We sell small farm machinery from a catalogue, and our customers with 5 to 30 hectares keep asking for a crop spraying drone. They have wet slopes and odd corners where a tractor does damage. I want one that carries 10 litres (10 kg) and can hover for 12 minutes with that load. It has to run on the pack we already sell: 12 cells, 44.4 V, 16 Ah, 15 C, 4.2 kg, 150 mm wide, 217 long and 80 high, plus a handle on one end and the socket on the other. Keep take-off weight under 30 kg, with lift of at least 1.8 times the full weight for gusts. It should put out at least 4 litres a minute and cover a strip 4 m wide in one pass.

One person takes it to the field in a van. Packed down, without tools, it must fit a space 1.6 m by 1.0 m and 1.2 m high. Changing the pack should take under a minute. It will live in crop chemicals, rain and dust and get wiped down, not pressure washed. Landings will be clumsy, so it must take 0.8 m/s with a full tank. Customers do their own repairs, so a bent arm has to be changeable in the yard with hand tools.

We expect to sell about 100 a year. I'd like parts and making to stay under €3,500 each, not counting the pack and the radio handset. How it's made and who makes it is up to you.

The designer's answer:

**What a full tank asks of the aircraft**

1. **Design weight: 28 kg.** That is 10 kg of liquid and about 18 kg of aircraft with its pack, or 275 N. Each of four rotors then hovers at 69 N. I size for 140 N a rotor: 560 / 275 = 2.0 times the weight.

2. **Four rotors of 864 mm (34 inch).** Six would fly on after a motor failure, but they need two more motors, controllers and arms, which the price doesn't allow. The pack sets the diameter. In a hover each motor gives 2.5 N m at 2,800 rpm, which is 733 W, or about 19 A with losses. Four draw 76 A, and 12 minutes take 15.2 of the 16 Ah. Hover power rises as diameter falls, so 711 mm rotors would draw 92 A and empty the pack in 10.4 minutes. With the motors 681 mm out, neighbouring blade tips clear by about 90 mm.

3. **Direct drive.** Full thrust needs about 5 N m at 4,000 rpm. The motor kit gives 3.4 N m rated and 5.7 peak, so it needs no reducer. A rotor draws 55 A at full thrust, against 80 A for its controller and 60 A for its plug. All four draw 220 A, against 240 A from the pack (15 C × 16 Ah). Plug and pack have only 8% in hand on an estimated current, so it must be measured.

**Getting 1.8 m of rotors into a van**

4. **Arms that fold sideways.** With only the blades folded, the frame is still 1.08 m across, too wide for the 1.0 m space. Arms that pull off would put power plugs out in the spray. So each arm folds through 130° about a pin 357 mm from the centre, and the leads stay inside. Two loose turns of lead in the inner tube give the slack. The folded frame is 0.80 m square.

5. **A union nut locks the fold.** An M48 × 2 sleeve draws the two end faces together. Hand tight at 8 N m, it presses them with about 1 kN. Full thrust bends the joint with 140 N × 317 mm = 44 N m, while the preload alone resists at most 1 kN × 22.75 mm = 23 N m. The sleeve's bore, 0.12 mm over both halves, therefore works as a splint for the rest. A 7075 link and a 5 mm pin carry the arm while it is unlocked.

6. **Aluminium tube and sheet, not carbon.** Carbon would save perhaps 2 kg, but the price aim rules it out and 30 kg leaves room. At the clamp's outer seat the moment is 140 N × 544 mm = 76 N m, which puts 61 MPa into the 38.1 × 1.2 mm tube; 6061-T6 yields near 240. Each clamp is bolted flat to two 1.9 mm plates. Their mid-planes are 51.9 mm apart, so the moment becomes about 1,460 N of push and pull in them.

**Ten litres that mustn't run about**

7. **Tank between the legs, pack in a well in its roof.** A pack above the frame would sit higher and crowd the antennas; one below the tank would need longer legs. The well is 130 mm deep, much more than the tray needs. It brings the brim volume down to about 11 litres, so 10 have little room to slosh. The tank's flanks lean 23°, parallel to the legs, which uses the width between them.

8. **Rotomoulded polyethylene, 3 mm thick.** It resists the chemicals, and at 100 a year a blow mould would cost too much per tank. Eight blind sockets take the threaded inserts, so no fixing pierces the wall.

9. **Foam on the skids.** The fittings stand 5 mm off the ground. Stopping from 0.8 m/s in 5 mm means 0.8² / (2 × 0.005) = 64 m/s², about 7.5 times the weight with gravity added. The legs bend as well, which softens it.

**An even strip of spray**

10. **A boom, not nozzles under the motors.** Under the motors the nozzles would be almost a metre apart, with hoses crossing the folds. A boom puts three on each side at 363 mm pitch, and two more sit on the front cross bar. Eight tips at 0.6 l/min make 4.8 l/min at 3 bar; the pump gives 5.

11. **The boom folds upward on friction.** Open, it is 2.40 m long. Under folded arms it rises by 60°, which leaves 1.42 m over the spray tips and 1.02 m of height. Nylon washers hold it at any angle: 2 kN on the bolt gives 7 N m, four times what the boom's weight asks. How much of that is lost as the nylon and the printed fork creep has still to be worked out. Its bracket is sized for 50 N on the tip, but the empty aircraft tips over only at 177 N × 279 / 921 = 54 N, and with a full tank at 83 N, so somebody who leans on the boom can break it. This need is missed: 83 N × 865 mm = 72 N m would put 254 MPa into the inner tube, above its yield. The bracket and the whole boom must take 83 N with a margin, which adds some weight. The tube's wall, the fork and the printed root and coupler have still to be worked out for it.

**Keeping chemicals off the electronics**

12. **A two-piece ASA shell as a splash cover.** It has foam in the seam and an O-ring round each arm. Below, 2 mm gaps round the leg sockets let water out. Each speed controller lies in its own aluminium motor mount, which takes its heat.

**Making, at 100 a year**

- Plates and deck: laser-cut sheet. Arms, legs, skids and boom: sawn tube, drilled in jigs where needed.
- Clamps and motor mounts: milled. Hinge fittings, sleeves, motor bases and shafts: turned, then milled or ground where needed.
- Seven odd-shaped fittings, 17 pieces an aircraft: printed in PA12, without moulds.
- Blades: injection-moulded in glass-filled nylon. At 400 of each hand a year, two moulds pay.
- Shells: vacuum-formed, with 5° to 6° of draft on their sides.
- Bought: motor kits, controllers, bearings, pump, tap, filter, flow meter, nozzles, electronics and screws.

**Assembly and service**

1. Fit spacers, saddles, lower shell, leg sockets and power board to the bottom plate.
2. Lay in the finished arms; add clamps and top plate.
3. Add legs, brackets and skids, then tank, pump unit and boom.
4. Run the 12 mm suction hose and the 8 mm delivery hoses; fit and plug in the electronics.
5. Fit canopy, propellers and pack.

To change an arm, take off canopy and deck, unplug its leads (on a front arm the antenna's too), remove its locating screw and slacken the clamp bolts. The arm then slides out.

**Check against the brief**

- 10 litres: met, about 11 to the brim.
- 12 minutes: missed on paper; to be tested. A loaded hover would leave only 5% of the pack, and the flight controller must land it at the usual 20%: 12.8 Ah / 76 A = 10 minutes. For that a 100 A current sensor (250 A for 10 s) on the power board counts the charge drawn, since the voltage alone sags with the load. A spraying flight empties the tank in about 2 minutes and then draws less. Would the buyer take 10?
- Under 30 kg: estimated at a little over 28 kg full, 27.8 of it before cables and hoses, so it must be weighed.
- Lift of 1.8 times: 2.0 on paper; to be tested on a nearly spent pack too, since 4,000 rpm at 100 rpm/V takes 40 V before losses.
- 4 l/min: 4.8 on paper; to be tested, since the pump has only 4% in hand and hoses and valves take some pressure.
- 4 m strip: to be tested. The end nozzles lie about 260 mm outside the rotor tips, where spray may drift.
- Packed size: met, 1.42 × 0.80 × 1.02 m. The boom can't stand fully upright over folded arms.
- No tools to pack: met; sleeves, blades and boom move by hand.
- One person: about 14 kg without pack and liquid; lifting that bulk into a van has to be tried.
- Pack from our range: its 150 × 217 mm fit the tray with 2 mm of play, but the buyer must confirm that its socket suits the drawn plug and that it has a 250 A fuse. Change in a minute: to be tested; it has two straps and a plug.
- Rain, dust and chemicals: to be tested; the shell isn't sealed underneath, so the power board needs a protective coating, which isn't specified yet.
- Landing at 0.8 m/s: to be tested, once legs and printed tees are worked out for touching down on one skid.
- Arm change with hand tools: met, with 2 and 3 mm hex keys.
- €3,500: not costed. Four rotors, aluminium stock, printed fittings and formed shells serve it.

A failed motor brings it down, so the flight controller must fence it in over ground kept clear. Its limits are 5 m/s and 10 m above the take-off spot, and the ground may lie up to 20 m below that spot. It must cut all motors within a second of a tumble. If the other rotors push it sideways at 1 g for that second, it covers 10 m and reaches 15 m/s; a fall of 30 m then takes 2.5 s and another 37 m. With 3 m of position error that makes 50 m, so the ground is kept clear for 60 m beyond the fence.

Each arm has its own 60 A fuse, soldered to the power board, which carries the 55 A of full thrust. The pack's 250 A fuse alone wouldn't do: at 250 A a shorted lead of 3.3 mm² goes from 20 to 200 °C in about 5 s. The arm's fuse is specified to open within 1 s at that current. There is no wired stop button, and pulling the pack's plug isolates everything only after a reach between the rotors, so the pilot must first disarm them by radio. Movement in the folds at full thrust must be measured.

The model that follows doesn't have the stronger boom yet. Release waits for it, for the board's coating, the costing and every sum, test and measurement above, for the fence, the radio stop and the early landing to be set up and tried, and for the buyer's answers on the hover time and the pack.

design.py (build123d, millimetres) builds the pieces and their assembly, and ends with product, the parts list, where each made piece names the folder of its shop programs. Its other words: bodies: what moves as one, the first standing still; joins: how the copies of a body hold; joints: a tree, each at 0 in the pose drawn; stops: copies that meet at the end of a range; cables: drawn only; order: each copy with the way it comes from, and how far; show: about six seconds of the product at work; carries: the load of its use; yearly: how many are made in a year; spec: the ratings, loads, sizes and flows of such a product; drives: what moves each axis; tools: tool points with their payload; balances: it walks, flies, swims or balances. Part 1 of 3:

FILE: design.py
"""Crop spraying quadcopter, 10 litres: folding arms, 34 inch rotors, folding boom with eight nozzles."""

from functools import cache
from math import copysign, cos, radians, sin, sqrt, tan

from build123d import *

# The boom lies along x, the nose points to -y. Arms 1 to 4: front right, rear right, rear left, front left.

# ---------------------------------------------------------------- fits and stock
PRESS, SHAFT_PRESS, RING_PRESS = 0.02, 0.03, 0.08  # interference of dowels, of the ground shaft in its bell, and of the bell in its magnet ring
BOND = 0.2  # glue gap, on the diameter
SLIP = 0.3  # printed sockets over tubes
CLEAR = {3: 3.4, 4: 4.5, 5: 5.5}  # clearance holes
PITCH = {3: 0.5, 4: 0.7, 5: 0.8}
SHEET, THICK_SHEET = 1.9, 3.04
INNER_D, INNER_WALL, OUTER_D, OUTER_WALL = 38.1, 1.2, 34.925, 1.0
TUBE_D, TUBE_WALL, THICK_WALL = 19.05, 1.0, 1.2  # legs, skids, bars and boom; legs and inner boom have the thicker wall
HOSE_D, SUCTION_D, PORT_D = 8, 12, {8: 13, 12: 18}  # polyurethane hoses and their push-in ports
STANDOFF_HOLE, STANDOFF_H = 4.2, 8  # self-clinching M3 standoffs

# ---------------------------------------------------------------- centre frame
FRAME_Z, PLATE_GAP = 446, 50
PLATE_TO_ARM, PLATE_TO_SIDE, PLATE_R = 144, 132, 12
FLOOR_Z, ROOF_Z = FRAME_Z - PLATE_GAP / 2, FRAME_Z + PLATE_GAP / 2  # inner faces of the two plates
UNDER_Z, OVER_Z = FLOOR_Z - SHEET, ROOF_Z + SHEET  # and their outer faces
SEAT_R, SEAT_SPAN = 110, 54  # middle of an arm's clamp, and the distance of its two seats
SADDLE_W, SADDLE_T, SADDLE_BOLTS, SADDLE_THREADS, CLAMP_GAP = 57, 8, 47, (11, 8), 1
# Each half of a clamp is bolted flat to its plate, so an arm's 76 N m is 1460 N of push and pull in the plates, without play.
WAIST_W, WAIST_WALL, SADDLE_R, SEAT_WINDOW = 43, 2, 5, 30  # two walls tie the seats together; the plates are open between them
SPACER_D, SPACER_THREAD, POST_R, SPACER_R = 6.35, 10, 62, 122
CANOPY_POST, SHELL_POST, POST_AF, POST_STUD = 36, 16, 5.5, 8
WINDOW_R, WINDOW_D, LEAD_HOLE = 92, 40, (18, 64)
HATCH, KEY_HOLE = (52, 60), 5  # the power board lifts out through the hatch; a key reaches the leg sockets' screws
DECK, DECK_HOLES, DECK_EAR, PAD_T = (56, 80), (72, 120), 12, 3
BOARD_W, BOARD_CORNER, BOARD_T, BOARD_HOLE_R = 100, 56, 2.4, 44
BOARD_Z = UNDER_Z + STANDOFF_H
PLUG_R, PLUG_PINS_R, PLUG, PLUG_PITCH = 40, 42, (28, 16, 8.4), 7.2  # XT60 pair, lying
TERMINALS, TERMINAL, TERMINAL_PITCH = [(13, -39), (-13, -39)], (10, 10, 9), 4.435  # plus and minus; M5 solder-in terminals with nine pins
FUSE_R, FUSE, SENSOR_Y, SENSOR = 28, (16, 12, 6), -24.5, (14, 16, 7)  # a fuse behind each arm's plug; the current sensor behind the terminals
VOLTS, BOARD_SOCKETS = 44.4, [(-40, 12), (14, 40), (40, -14)]  # outlets for pump, power module and data radio
CONTROLLER, MODULE, MODULE_R = (46, 72, 16), (30, 50, 16), 97
SIGNAL_PLUG, PORT_H, MODULE_PORT_H = (4, 6, 4.2), 9, 11  # how far a latched plug stands out of a case, its width and height; heights of the sockets
CONTROLLER_PORTS = {"arm 1": (0, -26), "arm 2": (0, 26), "arm 3": (2, -26), "arm 4": (2, 26), "lamp": (0, -19), "radio": (0, 10), "receiver": (2, -10),
                    "pump": (2, 7), "meter": (2, 14), "supply": (1, 9), "hub": (3, -9)}  # side (right, rear, left, front) and place along it
MODULE_PORTS = {"Data radio": [(2, -10), (2, LEAD_HOLE[0]), (0, 16)], "Power module": [(2, -9), (2, LEAD_HOLE[0])], "Receiver": [(2, 10), (0, 16)],
                "Bus hub": [(2, 9), (0, 18), (0, -18)]}  # side 0 looks outward

# ---------------------------------------------------------------- arms
ARM_ANGLES, DIHEDRAL = (-45, 45, 135, 225), 3
TUBE_START, FOLD_R, MOTOR_R = 76, 364, 681
FOLD_RANGE = 130
HINGE_D, HINGE_BORE, GUIDE_PLAY = 45.5, 33, 0.12  # both halves lie in the sleeve's bore, which lines them up before its thread starts
PIVOT_Y, PIVOT_BACK, PIVOT_D, LINK_PIN_D, PIN_L, DOWEL_D = 16, 7.5, 5, 4, 26, 3
# The sleeve is a union nut: M48 x 2 on the hinge root, its lip behind the tip's collar. 8 N m press the joint faces together with 1 kN.
LOCK_D, LOCK_PITCH, LOCK_THREAD, LOCK_TURNS, LOCK_CLEAR = 48, 2, (-32, -22), 6, 60  # slid back by 60, it is clear of the fold
# Its mouth covers an O-ring only when it is home; the ring seals the fold and brakes the sleeve against shaking loose.
LOCK_RING, LOCK_RING_Z, LOCK_GROOVE, LOCK_LAND_D, LOCK_SEAL_BORE = (45, 2), -38, (45.3, 2.65), 48.4, 48.6
ROOT_D, ROOT_L, ROOT_SOLID, ROOT_DOWEL, ROOT_ROUND = 41.5, 86, 23, 64, 7
TIP_D, TIP_L, TIP_SOLID, TIP_DOWEL, COLLAR_L = 39, 56, 23, 48, 26
LINK_T, LINK_W, LINK_PINS, LINK_HOLE = 14, 10, (6, 12.5), 5.1  # the link carries the unlocked arm
FOLD_SPRING = (10, 5.2, 1.55)  # two nested disc springs on each side of the link: 650 N, whose friction holds the folded arm
ROOT_SLOT_W, TIP_SLOT_W = LINK_T + 2 * FOLD_SPRING[2], LINK_T + 0.1
SLOT_CUTTER, SLOT_Y, ROOT_SLOT_END, TIP_SLOT_END = 40, 29, -1.5, 5.5
ROOT_SPOT, TIP_SPOT = 7, 13  # widths of the spot faces at the pins
SLEEVE_D, SLEEVE_TAIL_D, RIM_D, RIM_L, SLEEVE_MOUTH, SLEEVE_END, SLEEVE_RELIEF = 52, 49, 57, 8, -42, 31, 4
COIL_FROM, COIL_PITCH, COIL_SIDE = 196, 62, 9  # the leads make two loose turns in the inner tube, 60 mm of slack for the fold
BUNG_R, BUNG, ARM_DRAIN_R = 92, (36.5, 10, 8), 104  # a slit foam bung round the leads; water in the arm leaves by a hole before it

# ---------------------------------------------------------------- motor mount, about the point where motor and tube axes cross
MOUNT_IN, MOUNT_STEP, MOUNT_OUT, MOUNT_W, MOUNT_R = -78, -46, 54, 56, 5
MOUNT_WALL, BAY_Z, MOUNT_TOP, CAP_DEPTH, POCKET_R = 1.6, 21, 43, 23, 4.2
RIBS, RIB_T, RIB_BOLTS, RIB_THREAD, TUBE_END = (-42, 8), 8, 45, 12, 14
LID_BOLTS, LID_BOSS_D, LID_THREAD = (98, 46), 8, 8
LEAD_WINDOW_X, LEAD_WINDOW, LAMP_NOTCH, LAMP_LEAD_Y = 32, (36, 38), (9, 6), 14
DRAIN_D, BAY_DRAIN, CAP_DRAINS = 3, (-73.5, 0), [(-34, 0), (16, 0)]  # at the low end of each pocket
FIN_L, FIN_T, FIN_H, FIN_PITCH, FINS = 54, 2, 9, 10, 4
ESC, ESC_X = (80, 36, 16), -30
MOTOR_PLUG, MOTOR_PLUG_AT, PHASE_PITCH, PHASE_D = (8, 20, 28), (45, 0, 7), 6.4, 3.6  # MR60 pair; it comes up out of the bay on a loop of the leads
LAMP, LAMP_Z = (20, 40, 46), 10
PHASE_X, PLATE_BORE, LIP_BORE = 35.5, 18, 21

# ---------------------------------------------------------------- motor, from the top of its plate
BEARING_BORE, BEARING_D, BEARING_W, RACE_D = 12, 24, 6, 15.8  # 6901
BASE_D, BASE_FLANGE, BASE_STEP_D, STATOR_Z, BASE_H = 54, 7, 50, 11, 29
BASE_BOLTS, BASE_THREAD, BEARING_GAP = 35, 9, 14
BASE_POCKETS, BASE_POCKET_D, BASE_POCKET_DEPTH = (18, -18), 8, 25  # blind from below, so that no water passes the motor; angles from each axis
PRELOAD_SPRING = (23.5, 19, 1)  # a wave spring under the lower outer ring takes up the stack's tolerance, and presses the way the thrust pulls
STATOR_BORE, STATOR_D, STATOR_H, SLOTS, POLES = 46, 83, 18, 36, 42
MOTOR_D, RING_BORE, AIR_GAP, RING_Z = 93, 89, 0.5, 9
BELL_Z, BELL_STEP, BELL_RIM, BELL_TOP, BELL_HUB_D, NOSE_D = 34, 2, 1.5, 42, 34, 15
SKIRT_Z, SKIRT_T = 29.5, 2  # the bell's skirt reaches into the magnet ring, down to the magnets; the rotor is balanced with putty inside it
SPOKES, SPOKE_W, VENT_IN, VENT_OUT, VENT_R = 6, 7, 19, 41, 3.5
HEAD_D, HEAD_H, SHAFT_END, SHAFT_THREAD, RETAINER_T = 16, 3, 1.3, 12, 3  # head and retainer clamp the bell and both inner rings
STACK_Z = PRELOAD_SPRING[2]
STACK_H = STACK_Z + 2 * BEARING_W + BEARING_GAP

# ---------------------------------------------------------------- propeller
ROTOR_ANGLES = (57, 17, 10, 30)
PROP_D, BLADE_R, BLADE_RANGE = 864, 42, 110
HUB_W, HUB_T, HUB_BOSS_D, HUB_BOLTS = 32, 6, 31, 23
# A blade pulls 3 kN at 4000 rpm: 35 MPa in its neck, 52 MPa beside its insert, and half that in a hover.
# Neck and eye are of one thickness, and wide rather than thick, so that they mould without voids. The two of a rotor are paired by weight and moment, within 0.1%.
EYE_D, EYE_T, BUSH_D, EYE_BORE = 48, 6, 10, 10.1
SPOOL_WAIST, SPOOL_D, SPOOL_H = 20, 25, 8  # the eye is moulded round a flanged insert, which bears on bush and shims
SHIM, WAVE_WASHER, EYE_GAP = (22, 10.2, 0.5), (20, 10.5, 0.5), 0.7  # a wave washer in this gap presses the insert up between two steel shims
BUSH_L = EYE_GAP + SPOOL_H + 2 * SHIM[2]
BLADE_EDGE = 0.8
AEROFOIL = ((0, 0), (0.02, 1.9), (0.35, 0.7), (1, 0))  # share of the chord, share of belly or back; the thickness lies well forward, against flutter
# from the pivot, trailing edge, leading edge, belly, back, pitch angle
BLADE_ROWS = [(13, -19.5, 19.5, 2.5, 2.5, 0), (34, -24, 21, 2.3, 2.7, 3), (56, -32, 24, 1.8, 3.3, 11), (80, -37, 25, 1.3, 3.8, 16),
              (108, -40, 26, 0.9, 4.2, 17), (142, -39, 25, 0.8, 4.3, 14), (186, -35, 23, 0.6, 4.2, 11), (236, -29, 20, 0.4, 3.7, 9),
              (285, -24, 16, 0.3, 2.8, 8), (330, -19, 12, 0.2, 2, 7), (362, -15, 8, 0.2, 1.3, 6), (381, -12, 5, 0.2, 0.9, 6),
              (PROP_D / 2 - BLADE_R, -9, -1, 0.2, 0.5, 6)]

# ---------------------------------------------------------------- shell, from its parting
# A splash cover: it sheds rain and spray from above; below, the gaps round the legs let air in and water out.
RIM_Z, SEAM, SHELL_T, SHELL_HOLE = 448.5, 2, 1.4, 3.6
SEAL_WASHER, SEAL_WASHER_GAP = (8, 3.1, 1.5), 1.25  # rubber under the shell screws' heads
RIM_FOAM, RIM_OUT, RIM_IN = 3, 1.6, 3.4  # foam in the seam, squeezed by a third
SHELL_R, SHELL_FLAT, SHELL_DRAFT = 159, 152, 6
TUNNEL_D, TUNNEL_END, SEAL_R, SEAL_BORE, SEAL_CORD = 43, 161, 157, 38, 3
CANOPY_H = OVER_Z + CANOPY_POST + SHELL_T - RIM_Z
BELLY_H = RIM_Z - UNDER_Z + SHELL_POST + SHELL_T
CANOPY_SHAPE = (CANOPY_H, (155, 47, 22), (80, 120))  # height; shoulder: radius, height, blend; crown: radius, blend
BELLY_SHAPE = (BELLY_H, (156, 33, 20), (112, 30))
GROMMET_HOLE, GROMMET_BORE, GROMMET_D, GROMMET_DROP = 11, 8, 15, 13  # grommets are slit, and go in after lugs and plugs have passed the hole
LEAD_X, AERIAL_LEAD_X, WHIP_Y, LEG_HOLE = 13, 35, 36, 30
MAST_R, MAST_D, MAST_L, MAST_FOOT, PUCK_D, PUCK_H = 192, 6.35, 50, 26, 50, 14

# ---------------------------------------------------------------- landing gear; heights on a leg run from the skid's axis
TRACK, LEG_Y, SPLAY = 558, 62, 23
SKID_L, FOAM_D, FOAM_FROM, PLUG_HEAD = 624, 34, 84, 8
SKID_Z = FOAM_D / 2
LEG_TOP = (UNDER_Z - SKID_Z) / cos(radians(SPLAY))
FITTING_D, FITTING_FLATS = 26, 24
SOCKET_L, SOCKET_SOLID, SOCKET_BOLT, SOCKET_FLAT_L, SOCKET_THREAD = 58, 19, 49, 17, 8
SOCKET_SCREWS = [(7.5, 0), (-2.5, 6), (-2.5, -6)]
LEG_FOOT, TEE_L, TEE_H, TEE_BOLT = 12, 36, 44, 32
FOAM_STROKE = 5
BRACKET_FROM, BRACKET_TO, BRACKET_BOLT = 131, 179, 165
BRIDGE, BRIDGE_WALL = (20, 28), 2  # a hollow beam, sized for 50 N on the boom's tip; the aircraft tips only at 54 N empty and 83 N full, so it must still be made stronger
TANK_BOLT, TANK_GAP, COLLAR_H = 237, 24, 24
TANK_PAD, TANK_PAD_GAP = (21, 5.3, 4), 3.4  # rubber between bracket and tank, picked from 2 to 6 thick to suit the moulding
BAR_Z, BAR_L, BAR_BOLTS, EAR_W, EAR_TOP = 120, 416, 384, 22, 138
TIE_HEIGHTS, TIE_W, TIE_T, BUNDLE_Y, BUNDLE_R = (202, 297), 4.8, 1, 10, 3.7  # cable ties on the left legs

# ---------------------------------------------------------------- boom; places run from its pivot
BOOM_X, BOOM_Z, BOOM_RISE, BOOM_RANGE = 262, 156, 6, 90
BOOM_START, BOOM_JOINT, BOOM_END, BOOM_ROOT_L, BOOM_NECK = 16, 461, 935, 70, 34
CHEEK_T, FORK_WALL, FORK_TOP = 5, 7, 30
FRICTION_WASHER, BOLT_WASHER = (25, 5.3, 1.5), (15, 5.3, 1.2)  # 2 kN on the bolt holds 7 N m, four times the boom's weight
COUPLER_L, COUPLER_WEB, COUPLER_SCREWS = 50, 2, (-14, 14)
NOZZLE_FIRST, NOZZLE_PITCH, CENTRE_NOZZLE_X = 179, 363, 124
BOOM_DROP, CENTRE_DROP = (26, 60), (20, 36)  # hose ports and check valve under the tube
PORT_L, CLAMP_SCREW_Z = 24, 17
TIP_DROP, SPIGOT_D, SPIGOT_L, LUG, LUG_R = 8, 13, 8, 3, 8.2  # a bayonet spigot under the valve; its two lugs set the fan along the boom
TIP_CAP_D, TIP_GASKET, TIP_GASKET_GAP = 20, (12, 5, 2), 1.6

# ---------------------------------------------------------------- tank, pump and battery
TANK_WALL, TANK_ROUND, TANK_EDGE = 3, 16, 6
TANK_FLOOR, TANK_BELT, TANK_TOP = BAR_Z + FITTING_D / 2, 208, 322
# A well in the roof, open to the rear, takes the battery tray. It leaves 11 litres to the brim, so the rated 10 have little room to run.
WELL_W, WELL_NOSE_W, WELL_Y, WELL_Z, WELL_FALL, WELL_DRAFT = 176, 88, (-204, -110, 240), 192, 1, 2
GROOVE_R, GROOVES = 14, [((163, -68, 181), (115, -68, 137)), ((102, -193, 290), (91, -188, 313))]  # ends of their axes: down each lower flank, and in each cheek
NECK_Y, NECK_D, NECK_H, NECK_BORE, NECK_PITCH, NECK_THREAD = -255, 70, 24, 58, 4, 19
FILLER_HOLE, BOSS_Z, BOSS_BLEND = 50, 327, 3  # the neck is welded on a boss of the tank
CAP_D, CAP_SKIRT, CAP_T, CAP_THREAD, GASKET_T, GASKET_SQUEEZE, VENT_D = 82, 19, 4, 11, 2, 0.3, 6
SUMP_Y, SUMP_TOP, SUMP_BOTTOM, SUMP_H, OUTLET_HOLE, OUTLET_D = -5, (140, 80), (48, 44), 13, 22, 16
INSERT_D, INSERT_L, INSERT_THREAD = 9, 14, 12  # 200 N on one is 1.6 MPa on the plastic
BATTERY, BATTERY_Y, BATTERY_Z, HANDLE = (150, 217, 80), 20, 299, (100, 30, 12)
TRAY_T, TRAY_BEND_R, TRAY_PLAY, TRAY_BOLTS, TRAY_HOLE, HANGER_W = 1.52, 2, 2, (214, 128), 6.6, 26
GUIDE_H, STOP_H, LIP_H, STOP_W, TRAY_WINDOW = 16, 20, 10, 80, (124, 62)  # side guides, front stop and rear lip, over the tray's underside
STRAP_Y, STRAP_W, STRAP_T, BATTERY_PAD = 92, 25, 1.2, (136, 28)
CONTACT_D, PLUG_NOSE, PLUG_KEY = 8, (38, 14), 4  # two corners of the battery's plug are cut off, so that it fits one way only
TRAY_Z = BATTERY_Z - PAD_T - TRAY_T
CARRIER_X, CARRIER_RING, CARRIER_T, CARRIER_Z = 48, 16, 4, BAR_Z - 14
PUMP_Y, PUMP_D, PUMP_HEAD, PUMP_BELL, PUMP_BOLTS = 72, 46, (20, 66), (-56, -30), [(x, y) for x in (-18, 28) for y in (-30, 12)]
PUMP_Z, INLET_X, OUTLET_X, OUTLET_Z = CARRIER_Z - PUMP_D / 2, 56, 30, 72
TAP_D, TAP_PLUG_D, TAP_PORT, FILTER_D, FILTER_L = 22, 16, 20, 30, 68  # the tap feeds the pump, shuts, or drains the tank; the filter's bowl screws off
METER_Y, METER, METER_BOLTS = -42, (26, 40, 44), 14


def leg_x(z):
    return TRACK / 2 - (z - SKID_Z) * tan(radians(SPLAY))


def tank_side(z):
    """Half width of the tank's flanks, which run parallel to the legs, less the edge radius."""
    return leg_x(z) - (TANK_GAP + TANK_ROUND) / cos(radians(SPLAY))


LOW, HIGH = TANK_FLOOR + TANK_ROUND, TANK_TOP - TANK_ROUND
# centres of the tank's rounded corners, right half
TANK_CORNERS = [(66, -168, LOW), (90, -115, LOW), (90, 76, LOW), (66, 100, LOW),
                (74, -250, TANK_BELT), (tank_side(TANK_BELT), -95, TANK_BELT), (tank_side(TANK_BELT), 125, TANK_BELT), (96, 186, TANK_BELT),
                (18, -312, 266), (20, -300, 286), (tank_side(HIGH), -100, HIGH), (tank_side(HIGH), 88, HIGH), (80, 120, HIGH)]

# ---------------------------------------------------------------- turned outlines: (radius, z), z rising
GROOVE_Z = (LOCK_RING_Z - LOCK_GROOVE[1] / 2, LOCK_RING_Z + LOCK_GROOVE[1] / 2)
ROOT_BODY = [(ROOT_D / 2 - 0.5, -ROOT_L), (ROOT_D / 2, 1.5 - ROOT_L), (ROOT_D / 2, SLEEVE_MOUTH - 3), (LOCK_LAND_D / 2, SLEEVE_MOUTH), (LOCK_LAND_D / 2, GROOVE_Z[0])]
ROOT_NOSE = [(LOCK_LAND_D / 2, GROOVE_Z[1]), (LOCK_LAND_D / 2, GROOVE_Z[1] + 1.2), (HINGE_D / 2, GROOVE_Z[1] + 1.2), (HINGE_D / 2, LOCK_THREAD[0] - 1), (LOCK_D / 2, LOCK_THREAD[0]),
             (LOCK_D / 2, LOCK_THREAD[1] - 1), (HINGE_D / 2, LOCK_THREAD[1]), (HINGE_D / 2, -1), (HINGE_D / 2 - 0.5, 0)]
ROOT_OUTSIDE = [*ROOT_BODY, *((LOCK_GROOVE[0] / 2, z) for z in GROOVE_Z), *ROOT_NOSE]
ROOT_INSIDE = [((INNER_D + BOND) / 2 + 0.5, -ROOT_L), ((INNER_D + BOND) / 2, 0.5 - ROOT_L), ((INNER_D + BOND) / 2, -ROOT_SOLID),
               (HINGE_BORE / 2, -ROOT_SOLID), (HINGE_BORE / 2, -1), (HINGE_BORE / 2 + 1, 0)]
TIP_OUTSIDE = [(HINGE_D / 2 - 0.5, 0), (HINGE_D / 2, 0.5), (HINGE_D / 2, COLLAR_L - 0.5), (HINGE_D / 2 - 0.5, COLLAR_L), (TIP_D / 2, COLLAR_L), (TIP_D / 2, TIP_L - 1), (TIP_D / 2 - 0.7, TIP_L)]
TIP_INSIDE = [(HINGE_BORE / 2 + 1, 0), (HINGE_BORE / 2, 1), (HINGE_BORE / 2, TIP_SOLID), ((OUTER_D + BOND) / 2, TIP_SOLID),
              ((OUTER_D + BOND) / 2, TIP_L - 0.5), ((OUTER_D + BOND) / 2 + 0.5, TIP_L)]
GUIDE_BORE, LIP_D, SLEEVE_THREAD = HINGE_D + GUIDE_PLAY, TIP_D + 0.5, (LOCK_THREAD[0] - 2, LOCK_THREAD[1])
RELIEF_END = SLEEVE_THREAD[1] + SLEEVE_RELIEF
SLEEVE_OUTSIDE = [(RIM_D / 2 - 1, SLEEVE_MOUTH), (RIM_D / 2, SLEEVE_MOUTH + 1), (RIM_D / 2, SLEEVE_MOUTH + RIM_L), (SLEEVE_D / 2, SLEEVE_MOUTH + RIM_L + 2),
                  (SLEEVE_D / 2, RELIEF_END + 1), (SLEEVE_TAIL_D / 2, RELIEF_END + 7), (SLEEVE_TAIL_D / 2, SLEEVE_END - 2), (SLEEVE_TAIL_D / 2 - 2, SLEEVE_END)]
SLEEVE_INSIDE = [(LOCK_SEAL_BORE / 2 + 0.5, SLEEVE_MOUTH), (LOCK_SEAL_BORE / 2, SLEEVE_MOUTH + 1.5), (LOCK_SEAL_BORE / 2, SLEEVE_THREAD[0] - 0.3), (LOCK_D / 2, SLEEVE_THREAD[0]),
                 (LOCK_D / 2, SLEEVE_THREAD[1]), (LOCK_D / 2 + 0.2, SLEEVE_THREAD[1]), (LOCK_D / 2 + 0.2, RELIEF_END), (GUIDE_BORE / 2, RELIEF_END),
                 (GUIDE_BORE / 2, COLLAR_L), (LIP_D / 2, COLLAR_L), (LIP_D / 2, SLEEVE_END)]
STATOR_SEAT = STATOR_BORE - 0.06
BASE_OUTSIDE = [(BASE_D / 2 - 0.5, 0), (BASE_D / 2, 0.5), (BASE_D / 2, BASE_FLANGE), (BASE_STEP_D / 2, BASE_FLANGE), (BASE_STEP_D / 2, STATOR_Z),
                (STATOR_SEAT / 2, STATOR_Z), (STATOR_SEAT / 2, BASE_H - 0.7), (STATOR_SEAT / 2 - 0.7, BASE_H)]
BASE_INSIDE = [(BEARING_D / 2 + 0.4, 0), (BEARING_D / 2, 0.4), (BEARING_D / 2, STACK_H), (LIP_BORE / 2, STACK_H), (LIP_BORE / 2, BASE_H)]
RING_SEAT = RING_BORE + RING_PRESS
BELL_OUTSIDE = [(NOSE_D / 2, STACK_H), (NOSE_D / 2, SKIRT_Z), (RING_SEAT / 2 - 0.4, SKIRT_Z), (RING_SEAT / 2, SKIRT_Z + 0.8), (RING_SEAT / 2, BELL_Z + BELL_STEP),
                (MOTOR_D / 2, BELL_Z + BELL_STEP), (MOTOR_D / 2, BELL_Z + BELL_STEP + BELL_RIM), (BELL_HUB_D / 2, BELL_TOP)]
BELL_INSIDE = [(BEARING_BORE / 2, STACK_H), (BEARING_BORE / 2, BELL_TOP - 0.6), (BEARING_BORE / 2 + 0.6, BELL_TOP)]
SHAFT_OUTSIDE = [(BEARING_BORE / 2 - 0.5, SHAFT_END), (BEARING_BORE / 2, SHAFT_END + 0.5), (BEARING_BORE / 2, STACK_H), ((BEARING_BORE + SHAFT_PRESS) / 2, STACK_H),
                 ((BEARING_BORE + SHAFT_PRESS) / 2, BELL_TOP), ((HEAD_D - 0.06) / 2, BELL_TOP), ((HEAD_D - 0.06) / 2, BELL_TOP + HEAD_H - 0.5), (HEAD_D / 2 - 0.5, BELL_TOP + HEAD_H)]
SPOOL_OUTSIDE = [(SPOOL_D / 2, -SPOOL_H / 2), (SPOOL_D / 2, -EYE_T / 2), (SPOOL_WAIST / 2, -EYE_T / 2), (SPOOL_WAIST / 2, EYE_T / 2), (SPOOL_D / 2, EYE_T / 2), (SPOOL_D / 2, SPOOL_H / 2)]
SPOOL_INSIDE = [(EYE_BORE / 2 + 0.3, -SPOOL_H / 2), (EYE_BORE / 2, 0.3 - SPOOL_H / 2), (EYE_BORE / 2, SPOOL_H / 2)]
SOCKET_OVER = 6  # stock over the slanted top
SOCKET_OUTSIDE = [(FITTING_D / 2 - 0.5, -SOCKET_L), (FITTING_D / 2, 0.5 - SOCKET_L), (FITTING_D / 2, SOCKET_OVER)]
SOCKET_INSIDE = [(TUBE_D / 2 + 0.55, -SOCKET_L), (TUBE_D / 2 + 0.05, 0.5 - SOCKET_L), (TUBE_D / 2 + 0.05, -SOCKET_SOLID), (0, -SOCKET_SOLID)]
NECK_OUTSIDE = [(FILLER_HOLE / 2 - 0.5, -4), (FILLER_HOLE / 2, -3.5), (FILLER_HOLE / 2, 0), (NECK_D / 2, 0), (NECK_D / 2, NECK_H - 1.5), (NECK_D / 2 - 1.5, NECK_H)]
NECK_INSIDE = [(FILLER_HOLE / 2 - 3, -4), (FILLER_HOLE / 2 - 3, 3), (NECK_BORE / 2, 8), (NECK_BORE / 2, NECK_H)]
CAP_BORE, CAP_RECESS = NECK_D - 1.08 * NECK_PITCH, NECK_D + 1
CAP_OUTSIDE = [(CAP_D / 2 - 1, -CAP_SKIRT), (CAP_D / 2, 1 - CAP_SKIRT), (CAP_D / 2, CAP_T - 2), (CAP_D / 2 - 2, CAP_T), (14, CAP_T), (12, CAP_T + 3)]
CAP_INSIDE = [(NECK_D / 2 + 1, -CAP_SKIRT), (NECK_D / 2, 1 - CAP_SKIRT), (NECK_D / 2, CAP_THREAD - CAP_SKIRT), (CAP_RECESS / 2, CAP_THREAD - CAP_SKIRT),
              (CAP_RECESS / 2, 0), (VENT_D / 2, 0), (VENT_D / 2, CAP_T + 3)]
# plain rings: outside, bore, length
INNER_SPACER = (NOSE_D, BEARING_BORE + 0.1, BEARING_GAP)
RETAINER, BUSH = (NOSE_D, CLEAR[5], RETAINER_T), (BUSH_D, 5.2, BUSH_L)

# ---------------------------------------------------------------- places
ORIGIN = Location()
FLIP, TO_X, TO_Y = Rot(180, 0, 0), Rot(0, 90, 0), Rot(-90, 0, 0)  # turn z to -z, +x and +y
UP = (Align.CENTER, Align.CENTER, Align.MIN)
DOWN = (Align.CENTER, Align.CENTER, Align.MAX)
QUARTERS = [Rot(0, 0, a) for a in ARM_ANGLES]
AXES = [Rot(0, 0, a + 45) for a in ARM_ANGLES]  # right, rear, left, front
SIDES = [ORIGIN, Rot(0, 0, 180)]  # right, left
ARMS = [q * Pos(SEAT_R, 0, FRAME_Z) * Rot(0, -DIHEDRAL, 0) * Pos(-SEAT_R, 0, 0) for q in QUARTERS]
FOLDS = [a * Pos(FOLD_R, 0, 0) * TO_X for a in ARMS]
MOUNTS = [a * Pos(MOTOR_R, 0, 0) for a in ARMS]
MOTORS = [m * Pos(0, 0, MOUNT_TOP + THICK_SHEET) for m in MOUNTS]
ROTORS = [m * Rot(0, 0, a) for m, a in zip(MOTORS, ROTOR_ANGLES)]
HUBS = [r * Pos(0, 0, BELL_TOP) for r in ROTORS]
PIVOTS = [h * s * Pos(BLADE_R, 0, HUB_T) for h in HUBS for s in SIDES]
EYES = [p * Pos(0, 0, (EYE_GAP + BUSH_L) / 2) for p in PIVOTS]
MASTS = [ARMS[k] * Pos(MAST_R, 0, 0) for k in (0, 3)]
LEANING = Pos(TRACK / 2, 0, SKID_Z) * Rot(0, -SPLAY, 0)
LEGS = [s * LEANING * Pos(0, y, 0) for s in SIDES for y in (-LEG_Y, LEG_Y)]
SKIDS = [s * LEANING * TO_Y for s in SIDES]
BOOM_PIVOT = Pos(BOOM_X, 0, BOOM_Z) * Rot(0, -BOOM_RISE, 0)
BOOMS = [s * BOOM_PIVOT for s in SIDES]
BOOM_NOZZLES = [b * Pos(NOZZLE_FIRST + k * NOZZLE_PITCH, 0, 0) for b in BOOMS for k in (0, 1)]
END_NOZZLES = [b * Pos(NOZZLE_FIRST + 2 * NOZZLE_PITCH, 0, 0) for b in BOOMS]
CENTRE_NOZZLES = [Pos(0, -LEG_Y, BAR_Z) * s * Pos(CENTRE_NOZZLE_X, 0, 0) for s in SIDES]
SHELL = Pos(0, 0, RIM_Z) * QUARTERS[1]  # the shells have their arm tunnels along x and y
NECK = Pos(0, NECK_Y, BOSS_Z)
CAP = NECK * Pos(0, 0, NECK_H + GASKET_T - GASKET_SQUEEZE)
SUMP = Pos(0, SUMP_Y, TANK_FLOOR - SUMP_H)
TAP, FILTER = Pos(0, SUMP_Y, PUMP_Z), Pos(INLET_X, SUMP_Y, PUMP_Z)
PUMP = Pos(0, PUMP_Y, PUMP_Z)
FLOW_METER = Pos(OUTLET_X, METER_Y, OUTLET_Z)
TIES = [leg * Pos(0, 0, z) * turn for leg, turn in ((LEGS[2], FLIP), (LEGS[3], ORIGIN)) for z in TIE_HEIGHTS]


def grid(size):
    return [(x * size[0] / 2, y * size[1] / 2) for x in (1, -1) for y in (1, -1)]


def circle(d, count, start=0):
    return [(d / 2 * cos(radians(start + k * 360 / count)), d / 2 * sin(radians(start + k * 360 / count))) for k in range(count)]


def on_wall(axis, across):
    """A place on a flat of the lower shell, z pointing out of the wall."""
    return Pos(0, 0, RIM_Z) * axis * Pos(SHELL_FLAT, across, 0) * Rot(0, SHELL_DRAFT, 0) * Pos(0, 0, -GROMMET_DROP) * TO_X


CLAMP_BOLTS = [q * Pos(SEAT_R + x, y) for q in QUARTERS for x, y in grid((SEAT_SPAN, SADDLE_BOLTS))]
CLAMPS, ARM_SCREWS = ([q * Pos(r, 0) for q in QUARTERS] for r in (SEAT_R, SEAT_R - SEAT_SPAN / 2))
LEAD_HOLES = [AXES[0] * Pos(LEAD_HOLE), AXES[3] * Pos(LEAD_HOLE)]
POSTS = [a * Pos(POST_R, 0) for a in AXES]
RIM_SPACERS = [a * Pos(SPACER_R, 0) for a in AXES]
BOARD_HOLES = [a * Pos(BOARD_HOLE_R, 0) for a in AXES]
LEG_HEADS = [s * Pos(leg_x(UNDER_Z), y) for s in SIDES for y in (-LEG_Y, LEG_Y)]
SOCKET_HOLES = [h * Pos(x, y) for h in LEG_HEADS for x, y in SOCKET_SCREWS]
GROMMETS = [*(on_wall(AXES[3], x) for x in (LEAD_X, -LEAD_X, AERIAL_LEAD_X, -AERIAL_LEAD_X)), on_wall(AXES[2], WHIP_Y), on_wall(AXES[0], WHIP_Y),
            Pos(-WINDOW_R, 0, RIM_Z - BELLY_H) * FLIP]
WHIPS = GROMMETS[4:6]
FLANK_INSERTS = [leg * Pos(-TANK_GAP, 0, TANK_BOLT) * TO_X for leg in LEGS]
TRAY_INSERTS = [Pos(x, y + BATTERY_Y, TANK_TOP) for x, y in grid(TRAY_BOLTS)]
BASE_POCKET_SPOTS = [spot for angle in BASE_POCKETS for spot in circle(BASE_BOLTS, 4, angle)]
RIB_HOLES = [(x, y * RIB_BOLTS / 2) for x in RIBS for y in (1, -1)]
LEG_BOLTS = (0, TEE_BOLT, BRACKET_BOLT, LEG_TOP - SOCKET_BOLT)


# ================================================================ shared sketches and plain shapes
def half_section(outside, inside=()):
    """The face that is revolved about z; without an inside it reaches the axis."""
    inside = list(inside) or [(0, outside[0][1])]
    corners = outside + ([(0, outside[-1][1])] if inside[-1][0] == 0 else []) + inside[::-1]
    with BuildSketch(Plane.XZ) as section:
        with BuildLine():
            Polyline(corners, close=True)
        make_face()
    return section.sketch


def turned(outside, inside=()):
    with BuildPart() as piece:
        revolve(half_section(outside, inside), Axis.Z)
    return piece.part


def ring(outside, bore, length):
    with BuildPart() as piece:
        with BuildSketch():
            Circle(outside / 2)
            Circle(bore / 2, mode=Mode.SUBTRACT)
        extrude(amount=length)
    return piece.part


def cross_holes(d, holes):
    """Where the drill starts, its size and its depth, for each (z, diameter, lean from +x, walls)."""
    return [(Pos(0, 0, z) * Rot(0, lean, 0) * Pos(-d / 2 - 1, 0, 0) * TO_X, hole, (d / 2, d + 2)[walls - 1]) for z, hole, lean, walls in holes]


def through(*holes):
    return [(z, hole, 0, 2) for z, hole in holes]


def tube(d, wall, start, end, holes=()):
    """A tube along z, with its cross holes."""
    with BuildPart() as piece:
        with BuildSketch(Plane.XY.offset(start)):
            Circle(d / 2)
            Circle(d / 2 - wall, mode=Mode.SUBTRACT)
        extrude(amount=end - start)
        for place, hole, depth in cross_holes(d, holes):
            with Locations(place):
                Cylinder(hole / 2, depth, align=UP, mode=Mode.SUBTRACT)
    return piece.part


def octagon(to_side, to_corner, radius):
    """A square with its corners cut off at 45 degrees."""
    with BuildSketch() as outline:
        Rectangle(2 * to_side, 2 * to_side)
        Rectangle(2 * to_corner, 2 * to_corner, rotation=45, mode=Mode.INTERSECT)
        if radius:
            fillet(outline.vertices(), radius)
    return outline.sketch


# ================================================================ centre frame
def plate_outline():
    """What both centre plates share: the outline, holes for clamp bolts and spacers, and a window at each arm."""
    outline = octagon(PLATE_TO_SIDE, PLATE_TO_ARM, PLATE_R)
    with BuildSketch() as plate:
        add(outline)
        with Locations(*POSTS, *RIM_SPACERS):
            Circle(CLEAR[3] / 2, mode=Mode.SUBTRACT)
        with Locations(*CLAMP_BOLTS):
            Circle(CLEAR[4] / 2, mode=Mode.SUBTRACT)
        with Locations(*CLAMPS):
            Circle(SEAT_WINDOW / 2, mode=Mode.SUBTRACT)
    return plate.sketch


def make_bottom_plate():
    with BuildPart() as piece:
        extrude(plate_outline(), SHEET)
        with Locations(*BOARD_HOLES):
            Hole(STANDOFF_HOLE / 2)
        with Locations(*SOCKET_HOLES):
            Hole(CLEAR[4] / 2)
        with PolarLocations(WINDOW_R, 4):
            Hole(WINDOW_D / 2)
        Hole(BOARD_HOLE_R - 9)
    return piece.part


def make_top_plate():
    with BuildPart() as piece:
        extrude(plate_outline(), SHEET)
        extrude(octagon(*HATCH, 6), SHEET, mode=Mode.SUBTRACT)
        with Locations(*ARM_SCREWS):
            Hole(CLEAR[3] / 2)
        with Locations(*SOCKET_HOLES):
            Hole(KEY_HOLE / 2)
        with Locations(*grid(DECK_HOLES)):
            Hole(STANDOFF_HOLE / 2)
        with Locations(*LEAD_HOLES):
            Hole(GROMMET_HOLE / 2)
    return piece.part


def make_deck():
    with BuildPart() as piece:
        with BuildSketch():
            RectangleRounded(*DECK, 6)
            for ear in grid(DECK_HOLES)[:2]:
                SlotCenterPoint((0, 0), ear, DECK_EAR)
            RectangleRounded(DECK[0] / 2, DECK[1] / 2, 6, mode=Mode.SUBTRACT)
        extrude(amount=SHEET)
        with Locations(*grid(DECK_HOLES)):
            Hole(CLEAR[3] / 2)
    return piece.part


def make_damping_pad():
    with BuildPart() as piece:
        with BuildSketch():
            RectangleRounded(*CONTROLLER[:2], 4)
        extrude(amount=PAD_T)
    return piece.part


# height of the tube's axis over the foot of a clamp's half
LOW_SEAT, HIGH_SEAT = (PLATE_GAP / 2 + way * SEAT_SPAN / 2 * tan(radians(DIHEDRAL)) for way in (-1, 1))
CLAMP_STEP = (SEAT_SPAN - SADDLE_T) / 2 - SADDLE_R


def clamp_outline():
    """Two cross ribs, tied by a waist."""
    with BuildSketch() as outline:
        with GridLocations(SEAT_SPAN, 0, 2, 1):
            RectangleRounded(SADDLE_T, SADDLE_W, 1.5)
        Rectangle(SEAT_SPAN, WAIST_W)
        fillet([v for v in outline.vertices() if abs(abs(v.Y) - WAIST_W / 2) < 0.01], SADDLE_R)
    return outline.sketch


def clamp_pocket():
    with BuildSketch() as pocket:
        RectangleRounded(SEAT_SPAN - SADDLE_T, WAIST_W - 2 * WAIST_WALL, SADDLE_R)
    return pocket.sketch


def clamp_half(tapped):
    """Both seats of an arm in one block, which is bolted flat to its plate; the higher seat lies at +x."""
    low, high = LOW_SEAT - CLAMP_GAP / 2, HIGH_SEAT - CLAMP_GAP / 2
    with BuildPart() as piece:
        extrude(clamp_outline(), high)
        with Locations((CLAMP_STEP, 0, low)):
            Box(2 * SEAT_SPAN, 2 * SADDLE_W, high, align=(Align.MAX, Align.CENTER, Align.MIN), mode=Mode.SUBTRACT)
        extrude(clamp_pocket(), high, mode=Mode.SUBTRACT)
        with Locations(Pos(0, 0, PLATE_GAP / 2) * Rot(0, -DIHEDRAL, 0) * TO_X):
            Cylinder(INNER_D / 2, 2 * SEAT_SPAN, mode=Mode.SUBTRACT)
        for x, top in ((-SEAT_SPAN / 2, low), (SEAT_SPAN / 2, high)):
            with Locations(*((x, side * SADDLE_BOLTS / 2) for side in (1, -1))):
                Hole((4 - PITCH[4] if tapped else CLEAR[4]) / 2)
                for end, depth in zip((Pos(0, 0, top), FLIP), SADDLE_THREADS * tapped):
                    with Locations(end):
                        Hole(4 / 2, depth)
    return piece.part


def make_arm_saddle():
    return clamp_half(True)


def make_arm_clamp():
    """Its screw clocks the arm; with that out and the clamp bolts slack, the arm slides from the frame."""
    half = clamp_half(False)
    with BuildPart() as piece:
        add(half)
        with Locations((SEAT_SPAN / 2, 0)):
            Hole(3 / 2)
    return piece.part


def make_spacer():
    with BuildPart() as piece:
        Cylinder(SPACER_D / 2, PLATE_GAP, align=UP)
        with Locations(FLIP, Pos(0, 0, PLATE_GAP)):
            Hole(3 / 2, SPACER_THREAD)
    return piece.part


def make_power_board():
    with BuildPart() as piece:
        extrude(octagon(BOARD_W / 2, BOARD_CORNER, 0), BOARD_T)
        with Locations(*BOARD_HOLES):
            Hole(3.2 / 2)
        with Locations(*(q * Pos(PLUG_PINS_R, pole * PLUG_PITCH / 2) for q in QUARTERS for pole in (1, -1))):
            Hole(2.7 / 2)
        with Locations(*TERMINALS):
            with GridLocations(TERMINAL_PITCH, TERMINAL_PITCH, 3, 3):
                Hole(1.85 / 2)
    return piece.part


# ================================================================ shell
def dome(shape, inset, skirt=0):
    """A half shell's solid, `inset` under its skin: a dome with eight flats and four arm tunnels; `skirt` runs on past the parting."""
    height, (shoulder_r, shoulder_z, shoulder_blend), (crown_r, crown_blend) = shape
    foot_r = SHELL_R + (SHELL_R - shoulder_r) / shoulder_z * 40
    with BuildPart() as solid:
        with BuildSketch(Plane.XZ) as section:
            with BuildLine():
                FilletPolyline((-foot_r, -40), (-shoulder_r, shoulder_z), (-crown_r, height), (crown_r, height), (shoulder_r, shoulder_z), (foot_r, -40),
                               radius=(shoulder_blend, crown_blend, crown_blend, shoulder_blend))
                Line((foot_r, -40), (-foot_r, -40))
            make_face()
            if inset:
                offset(amount=-inset)
            split(bisect_by=Plane.YZ)
        revolve(axis=Axis.Z)
        for k in range(8):
            flat = Rot(0, 0, 45 * k) * Pos(SHELL_FLAT, 0, 0) * Rot(0, -SHELL_DRAFT, 0) * TO_X
            split(bisect_by=Plane(flat).offset(-inset), keep=Keep.BOTTOM)
        for plane in (Plane.YZ, Plane.XZ):
            with BuildSketch(plane):
                Circle(TUNNEL_D / 2 + SHELL_T - inset)
            extrude(amount=TUNNEL_END + skirt + inset, both=True)
        split(bisect_by=Plane.XY.offset(SEAM / 2 - skirt - inset))
    return solid.part


def make_canopy():
    skin, room = dome(CANOPY_SHAPE, 0), dome(CANOPY_SHAPE, SHELL_T)
    with BuildPart() as piece:
        add(skin)
        add(room, mode=Mode.SUBTRACT)
        with PolarLocations(POST_R, 4, 45):
            Hole(SHELL_HOLE / 2)
    return piece.part


BELLY = SHELL * FLIP  # the lower shell is formed crown up and fitted crown down
BELLY_HOLES = [*((BELLY.inverse() * g, GROMMET_HOLE) for g in GROMMETS),
               *((BELLY.inverse() * leg * Pos(0, 0, LEG_TOP - 12) * FLIP, LEG_HOLE) for leg in LEGS)]


def make_lower_shell():
    skin, room = dome(BELLY_SHAPE, 0), dome(BELLY_SHAPE, SHELL_T)
    with BuildPart() as piece:
        add(skin)
        add(room, mode=Mode.SUBTRACT)
        with PolarLocations(POST_R, 4, 45):
            Hole(SHELL_HOLE / 2)
        for place, d in BELLY_HOLES:
            with Locations(place):
                Cylinder(d / 2, d, mode=Mode.SUBTRACT)
    return piece.part


def rim(grow):
    """The shell's outline at its parting, grown by so much."""
    flats = octagon(SHELL_FLAT + grow, SHELL_FLAT + grow, 0)
    with BuildSketch() as outline:
        Circle(SHELL_R + grow)
        add(flats, mode=Mode.INTERSECT)
        for angle in (0, 90):
            Rectangle(2 * TUNNEL_END, TUNNEL_D + 2 * (SHELL_T + grow), rotation=angle)
    return outline.sketch


def make_rim_gasket():
    """A quarter of the seam, from one arm's seal to the next."""
    outer, inner = rim(RIM_OUT), rim(-RIM_IN)
    with BuildPart() as piece:
        with BuildSketch():
            add(outer)
            add(inner, mode=Mode.SUBTRACT)
            with Locations((TUNNEL_D / 2, TUNNEL_D / 2)):
                Rectangle(TUNNEL_END, TUNNEL_END, align=(Align.MIN, Align.MIN), mode=Mode.INTERSECT)
        extrude(amount=RIM_FOAM)
    return piece.part


def make_mast_foot():
    """A slit collar on the arm, with a socket for the antenna's mast."""
    lug_z = -INNER_D / 2 - 8
    with BuildPart() as piece:
        with BuildSketch(Plane.YZ):
            Circle(INNER_D / 2 + 3)
            with Locations((0, lug_z + 2)):
                RectangleRounded(14, 15, 2)
        extrude(amount=7, both=True)
        with Locations((0, 0, INNER_D / 2)):
            Cone(6.8, 5.8, MAST_FOOT - INNER_D / 2 + 12, align=UP)
        with Locations(TO_X):
            Hole(INNER_D / 2)
        with Locations((0, 0, MAST_FOOT + 12)):
            Hole((MAST_D + SLIP) / 2, 12)
        Box(20, 2, 40, align=DOWN, mode=Mode.SUBTRACT)
        with Locations(Pos(0, 0, lug_z) * TO_Y):
            Hole(CLEAR[4] / 2)
    return piece.part


def make_mast():
    with BuildPart() as piece:
        Cylinder(MAST_D / 2, MAST_L, align=UP)
    return piece.part


# ================================================================ arms: built along z from the fold's joint face, +x is down
INNER_TUBE = (INNER_D, INNER_WALL, TUBE_START - FOLD_R, -ROOT_SOLID,
              [(SEAT_R - FOLD_R - SEAT_SPAN / 2 / cos(radians(DIHEDRAL)), 3.2, DIHEDRAL, 1), (ARM_DRAIN_R - FOLD_R, DRAIN_D, 180, 1), (-ROOT_DOWEL, 3.1, 0, 1)])
OUTER_TUBE = (OUTER_D, OUTER_WALL, TIP_SOLID, MOTOR_R - FOLD_R + TUBE_END, [(TIP_DOWEL, 3.1, 0, 1), (MOTOR_R - FOLD_R + RIBS[0], 3.1, 180, 1)])


def make_inner_tube():
    return tube(*INNER_TUBE)


def make_outer_tube():
    return tube(*OUTER_TUBE)


def make_cable_bung():
    """Slit, so that it goes round leads that have their plugs."""
    with BuildPart() as piece:
        add(ring(*BUNG))
        Box(BUNG[0], 0.3, BUNG[2], align=(Align.MAX, Align.CENTER, Align.MIN), mode=Mode.SUBTRACT)
    return piece.part


def root_corner():
    """The corner that is rounded off the hinge root, so that the tip swings round it; drawn in y, z."""
    with BuildSketch(Plane.YZ) as corner:
        with Locations((HINGE_D / 2 - ROOT_ROUND, -ROOT_ROUND)):
            Rectangle(2 * ROOT_ROUND, 2 * ROOT_ROUND, align=(Align.MIN, Align.MIN))
            Circle(ROOT_ROUND, mode=Mode.SUBTRACT)
    return corner.sketch


# the tip's bevel comes to lie on the root when the arm is folded
BEVEL = Pos(0, PIVOT_Y, -PIVOT_BACK) * Rot(FOLD_RANGE - 90, 0, 0) * Pos(0, 0, sqrt(HINGE_D**2 - ROOT_SLOT_W**2) / 2 - PIVOT_Y)


def make_hinge_root():
    with BuildPart() as piece:
        revolve(half_section(ROOT_OUTSIDE, ROOT_INSIDE), Axis.Z)
        extrude(root_corner(), HINGE_D, both=True, mode=Mode.SUBTRACT)
        with BuildSketch(Plane.YZ):
            with Locations((SLOT_Y, ROOT_SLOT_END + 20)):
                SlotCenterToCenter(40, SLOT_CUTTER, rotation=90)
        extrude(amount=ROOT_SLOT_W / 2, both=True, mode=Mode.SUBTRACT)
        with BuildSketch(Plane.YZ.offset(-PIN_L / 2)):
            with Locations((PIVOT_Y + 10, -PIVOT_BACK)):
                SlotCenterToCenter(20, ROOT_SPOT)
        extrude(amount=-HINGE_D, mode=Mode.SUBTRACT)
        with Locations(Pos(0, PIVOT_Y, -PIVOT_BACK) * TO_X):
            Hole((PIVOT_D - PRESS) / 2)
        with Locations(Pos(-ROOT_D / 2, 0, -ROOT_DOWEL) * TO_X):
            Hole((DOWEL_D - PRESS) / 2, 6)
    return piece.part


def make_hinge_tip():
    with BuildPart() as piece:
        revolve(half_section(TIP_OUTSIDE, TIP_INSIDE), Axis.Z)
        split(bisect_by=Plane(BEVEL))
        with BuildSketch(Plane.YZ):
            with Locations((SLOT_Y, TIP_SLOT_END - 20)):
                SlotCenterToCenter(40, SLOT_CUTTER, rotation=90)
        extrude(amount=TIP_SLOT_W / 2, both=True, mode=Mode.SUBTRACT)
        with BuildSketch(Plane.YZ.offset(-PIN_L / 2)):
            with Locations((PIVOT_Y + 7, sum(LINK_PINS) / 2)):
                RectangleRounded(20, TIP_SPOT, 3)
        extrude(amount=-HINGE_D, mode=Mode.SUBTRACT)
        with Locations(*(Pos(0, PIVOT_Y, z) * TO_X for z in LINK_PINS)):
            Hole((LINK_PIN_D - PRESS) / 2)
        with Locations(Pos(-TIP_D / 2, 0, TIP_DOWEL) * TO_X):
            Hole((DOWEL_D - PRESS) / 2, 6)
    return piece.part


def link_outline():
    with BuildSketch() as outline:
        SlotCenterPoint(((PIVOT_BACK + LINK_PINS[1]) / 2, 0), (0, 0), LINK_W)
    return outline.sketch


def make_hinge_link():
    """Flat, with its pivot at the origin."""
    with BuildPart() as piece:
        extrude(link_outline(), LINK_T)
        Hole(LINK_HOLE / 2)
        with Locations(*((PIVOT_BACK + x, 0) for x in LINK_PINS)):
            Hole((LINK_PIN_D - PRESS) / 2)
    return piece.part


def make_lock_sleeve():
    return turned(SLEEVE_OUTSIDE, SLEEVE_INSIDE)


# ================================================================ motor mounts
def mount_outline(start, inset=0, end=MOUNT_OUT):
    with BuildSketch() as outline:
        with Locations(((start + end) / 2, 0)):
            RectangleRounded(end - start - 2 * inset, MOUNT_W - 2 * inset, POCKET_R if inset else MOUNT_R)
    return outline.sketch


def clamp_pockets():
    """The two pockets beside the clamp's ribs, alike in housing and cap."""
    with BuildSketch() as pockets:
        for start, end in ((RIBS[0] + RIB_T / 2, RIBS[1] - RIB_T / 2), (RIBS[1] + RIB_T / 2, MOUNT_OUT - MOUNT_WALL)):
            with Locations(((start + end) / 2, 0)):
                RectangleRounded(end - start, MOUNT_W - 2 * MOUNT_WALL, POCKET_R)
    return pockets.sketch

def controller_bay():
    """The speed controller's bay, which leaves a boss at each of the motor plate's screws."""
    with BuildSketch() as bay:
        with Locations(((MOUNT_IN + MOUNT_OUT) / 2, 0)):
            Rectangle(MOUNT_OUT - MOUNT_IN - 2 * MOUNT_WALL, MOUNT_W - 2 * MOUNT_WALL)
        with Locations(*((x, y + (4 if y > 0 else -4)) for x, y in grid(LID_BOLTS))):
            Rectangle(LID_BOSS_D + 2, LID_BOSS_D + 8, mode=Mode.SUBTRACT)
        fillet([v for v in bay.vertices() if abs(v.Y) < LID_BOLTS[1] / 2 and v.X < MOUNT_OUT - MOUNT_WALL - 1], 2.5)
        fillet([v for v in bay.vertices() if abs(v.Y) > MOUNT_W / 2 - MOUNT_WALL - 0.1 or v.X > MOUNT_OUT - MOUNT_WALL - 0.1], POCKET_R)
    return bay.sketch


def make_mount_housing():
    floor = BAY_Z - MOUNT_WALL
    with BuildPart() as piece:
        extrude(Pos(0, 0, floor) * mount_outline(MOUNT_IN), MOUNT_TOP - floor)
        extrude(Pos(0, 0, CLAMP_GAP / 2) * mount_outline(MOUNT_STEP), floor - CLAMP_GAP / 2)
        extrude(Pos(0, 0, BAY_Z) * controller_bay(), MOUNT_TOP, mode=Mode.SUBTRACT)
        extrude(clamp_pockets(), floor, mode=Mode.SUBTRACT)
        with Locations(Pos(TUBE_END, 0, 0) * TO_X):
            Cylinder(OUTER_D / 2, TUBE_END - MOUNT_IN, align=DOWN, mode=Mode.SUBTRACT)
        with BuildSketch():
            with Locations((LEAD_WINDOW_X, 0)):
                RectangleRounded(*LEAD_WINDOW, POCKET_R)
        extrude(amount=BAY_Z, mode=Mode.SUBTRACT)
        with Locations((MOUNT_OUT, LAMP_LEAD_Y, 0)):
            Box(10, *LAMP_NOTCH, align=UP, mode=Mode.SUBTRACT)
        with Locations(BAY_DRAIN):
            Hole(DRAIN_D / 2)
        with Locations(*(Pos(x, y, MOUNT_TOP) for x, y in grid(LID_BOLTS))):
            Hole(3 / 2, LID_THREAD)
        with Locations(*(Pos(x, y, CLAMP_GAP / 2) * FLIP for x, y in RIB_HOLES)):
            Hole(4 / 2, RIB_THREAD)
    return piece.part


def make_mount_cap():
    with BuildPart() as piece:
        extrude(Pos(0, 0, -CAP_DEPTH) * mount_outline(MOUNT_STEP), CAP_DEPTH - CLAMP_GAP / 2)
        extrude(clamp_pockets(), MOUNT_WALL - CAP_DEPTH, mode=Mode.SUBTRACT)
        with Locations(Pos(TUBE_END, 0, 0) * TO_X):
            Cylinder(OUTER_D / 2, TUBE_END - MOUNT_IN, align=DOWN, mode=Mode.SUBTRACT)
        with BuildSketch(Plane.XY.offset(-CAP_DEPTH)):
            with GridLocations(0, FIN_PITCH, 1, FINS):
                SlotOverall(FIN_L, FIN_T)
        extrude(amount=-FIN_H)
        with Locations(*RIB_HOLES):
            Hole(CLEAR[4] / 2)
        with Locations((RIBS[0], 0)):
            Hole((DOWEL_D - PRESS) / 2)
        with Locations(*CAP_DRAINS):
            Hole(DRAIN_D / 2)
    return piece.part


def make_motor_plate():
    with BuildPart() as piece:
        extrude(mount_outline(MOUNT_IN), THICK_SHEET)
        with Locations((PHASE_X, 0)):
            Hole(GROMMET_HOLE / 2)
        Hole(PLATE_BORE / 2)
        with Locations(*circle(BASE_BOLTS, 4, 45)):
            Hole(CLEAR[4] / 2)
        with Locations(*grid(LID_BOLTS)):
            Hole(CLEAR[3] / 2)
    return piece.part


# ================================================================ motors and propellers
def make_motor_base():
    with BuildPart() as piece:
        revolve(half_section(BASE_OUTSIDE, BASE_INSIDE), Axis.Z)
        with Locations(*(Pos(x, y) * FLIP for x, y in BASE_POCKET_SPOTS)):
            Hole(BASE_POCKET_D / 2, BASE_POCKET_DEPTH)
        with Locations(*(Pos(x, y) * FLIP for x, y in circle(BASE_BOLTS, 4, 45))):
            Hole(4 / 2, BASE_THREAD)
    return piece.part


def bell_hollow():
    """Between nose and skirt, where the windings stand."""
    with BuildSketch() as hollow:
        Circle(RING_BORE / 2 - SKIRT_T)
        Circle(NOSE_D / 2 + 1, mode=Mode.SUBTRACT)
    return hollow.sketch


def bell_vents():
    """Between the spokes."""
    with BuildSketch() as vents:
        Circle(VENT_OUT)
        Circle(VENT_IN, mode=Mode.SUBTRACT)
        with PolarLocations(VENT_OUT / 2, SPOKES, 180 / SPOKES):
            Rectangle(VENT_OUT + 2, SPOKE_W, mode=Mode.SUBTRACT)
        fillet(vents.vertices(), VENT_R)
    return vents.sketch


def make_bell():
    with BuildPart() as piece:
        revolve(half_section(BELL_OUTSIDE, BELL_INSIDE), Axis.Z)
        extrude(bell_hollow(), BELL_Z, mode=Mode.SUBTRACT)
        extrude(bell_vents(), BELL_TOP, mode=Mode.SUBTRACT)
        with Locations(*circle(HUB_BOLTS, 4, 45)):
            Hole(3 / 2, BELL_TOP + 1)
    return piece.part


def make_motor_shaft():
    with BuildPart() as piece:
        revolve(half_section(SHAFT_OUTSIDE), Axis.Z)
        with Locations(Pos(0, 0, SHAFT_END) * FLIP):
            Hole(5 / 2, SHAFT_THREAD)
    return piece.part


def make_inner_spacer():
    return ring(*INNER_SPACER)


def make_retainer():
    return ring(*RETAINER)


def make_blade_bush():
    return ring(*BUSH)


def make_propeller_hub():
    with BuildPart() as piece:
        with BuildSketch():
            SlotCenterToCenter(2 * BLADE_R, HUB_W)
        extrude(amount=HUB_T)
        Cylinder(HUB_BOSS_D / 2, HUB_T + BUSH_L, align=UP)
        Hole(HEAD_D / 2)
        with Locations(*circle(HUB_BOLTS, 4, 45)):
            Hole(CLEAR[3] / 2)
        with Locations(*circle(2 * BLADE_R, 2)):
            Hole(5 / 2)
    return piece.part


def make_hub_plate():
    with BuildPart() as piece:
        with BuildSketch():
            SlotCenterToCenter(2 * BLADE_R, HUB_W)
        extrude(amount=THICK_SHEET)
        Hole(6)
        with Locations(*circle(HUB_BOLTS, 4, 45)):
            Hole(CLEAR[3] / 2)
        with Locations(*circle(2 * BLADE_R, 2)):
            Hole(BUSH[1] / 2)
    return piece.part


def blade(hand):
    """hand 1 turns anticlockwise seen from above, -1 clockwise."""
    lean = EYE_T / 2 * tan(radians(2))
    with BuildPart() as piece:
        for x, trailing, leading, belly, back, pitch in BLADE_ROWS:
            def on_chord(share, height):
                y = leading + (trailing - leading) * share
                return hand * y, y * tan(radians(pitch)) + height

            with BuildSketch(Plane.YZ.offset(x)):
                with BuildLine():
                    upper = Bezier(*(on_chord(s, BLADE_EDGE / 2 + h * back) for s, h in AEROFOIL))
                    lower = Bezier(*(on_chord(s, -BLADE_EDGE / 2 - h * belly) for s, h in AEROFOIL))
                    Line(upper @ 0, lower @ 0)
                    Line(upper @ 1, lower @ 1)
                make_face()
        loft()
        revolve(half_section([(EYE_D / 2 - lean, -EYE_T / 2), (EYE_D / 2, 0), (EYE_D / 2 - lean, EYE_T / 2)]), Axis.Z)
        Hole(SPOOL_WAIST / 2)
    return piece.part


def make_blade_insert():
    return turned(SPOOL_OUTSIDE, SPOOL_INSIDE)


def make_left_blade():
    return blade(1)


def make_right_blade():
    return blade(-1)


# ================================================================ landing gear: built along the leg, +x is outward
LEG = (TUBE_D, THICK_WALL, LEG_FOOT, LEG_TOP - SOCKET_SOLID, through(*((z, CLEAR[4]) for z in LEG_BOLTS[1:]), (TANK_BOLT, CLEAR[5])))
SKID = (TUBE_D, TUBE_WALL, -SKID_L / 2, SKID_L / 2, through((-LEG_Y, CLEAR[4]), (LEG_Y, CLEAR[4])))
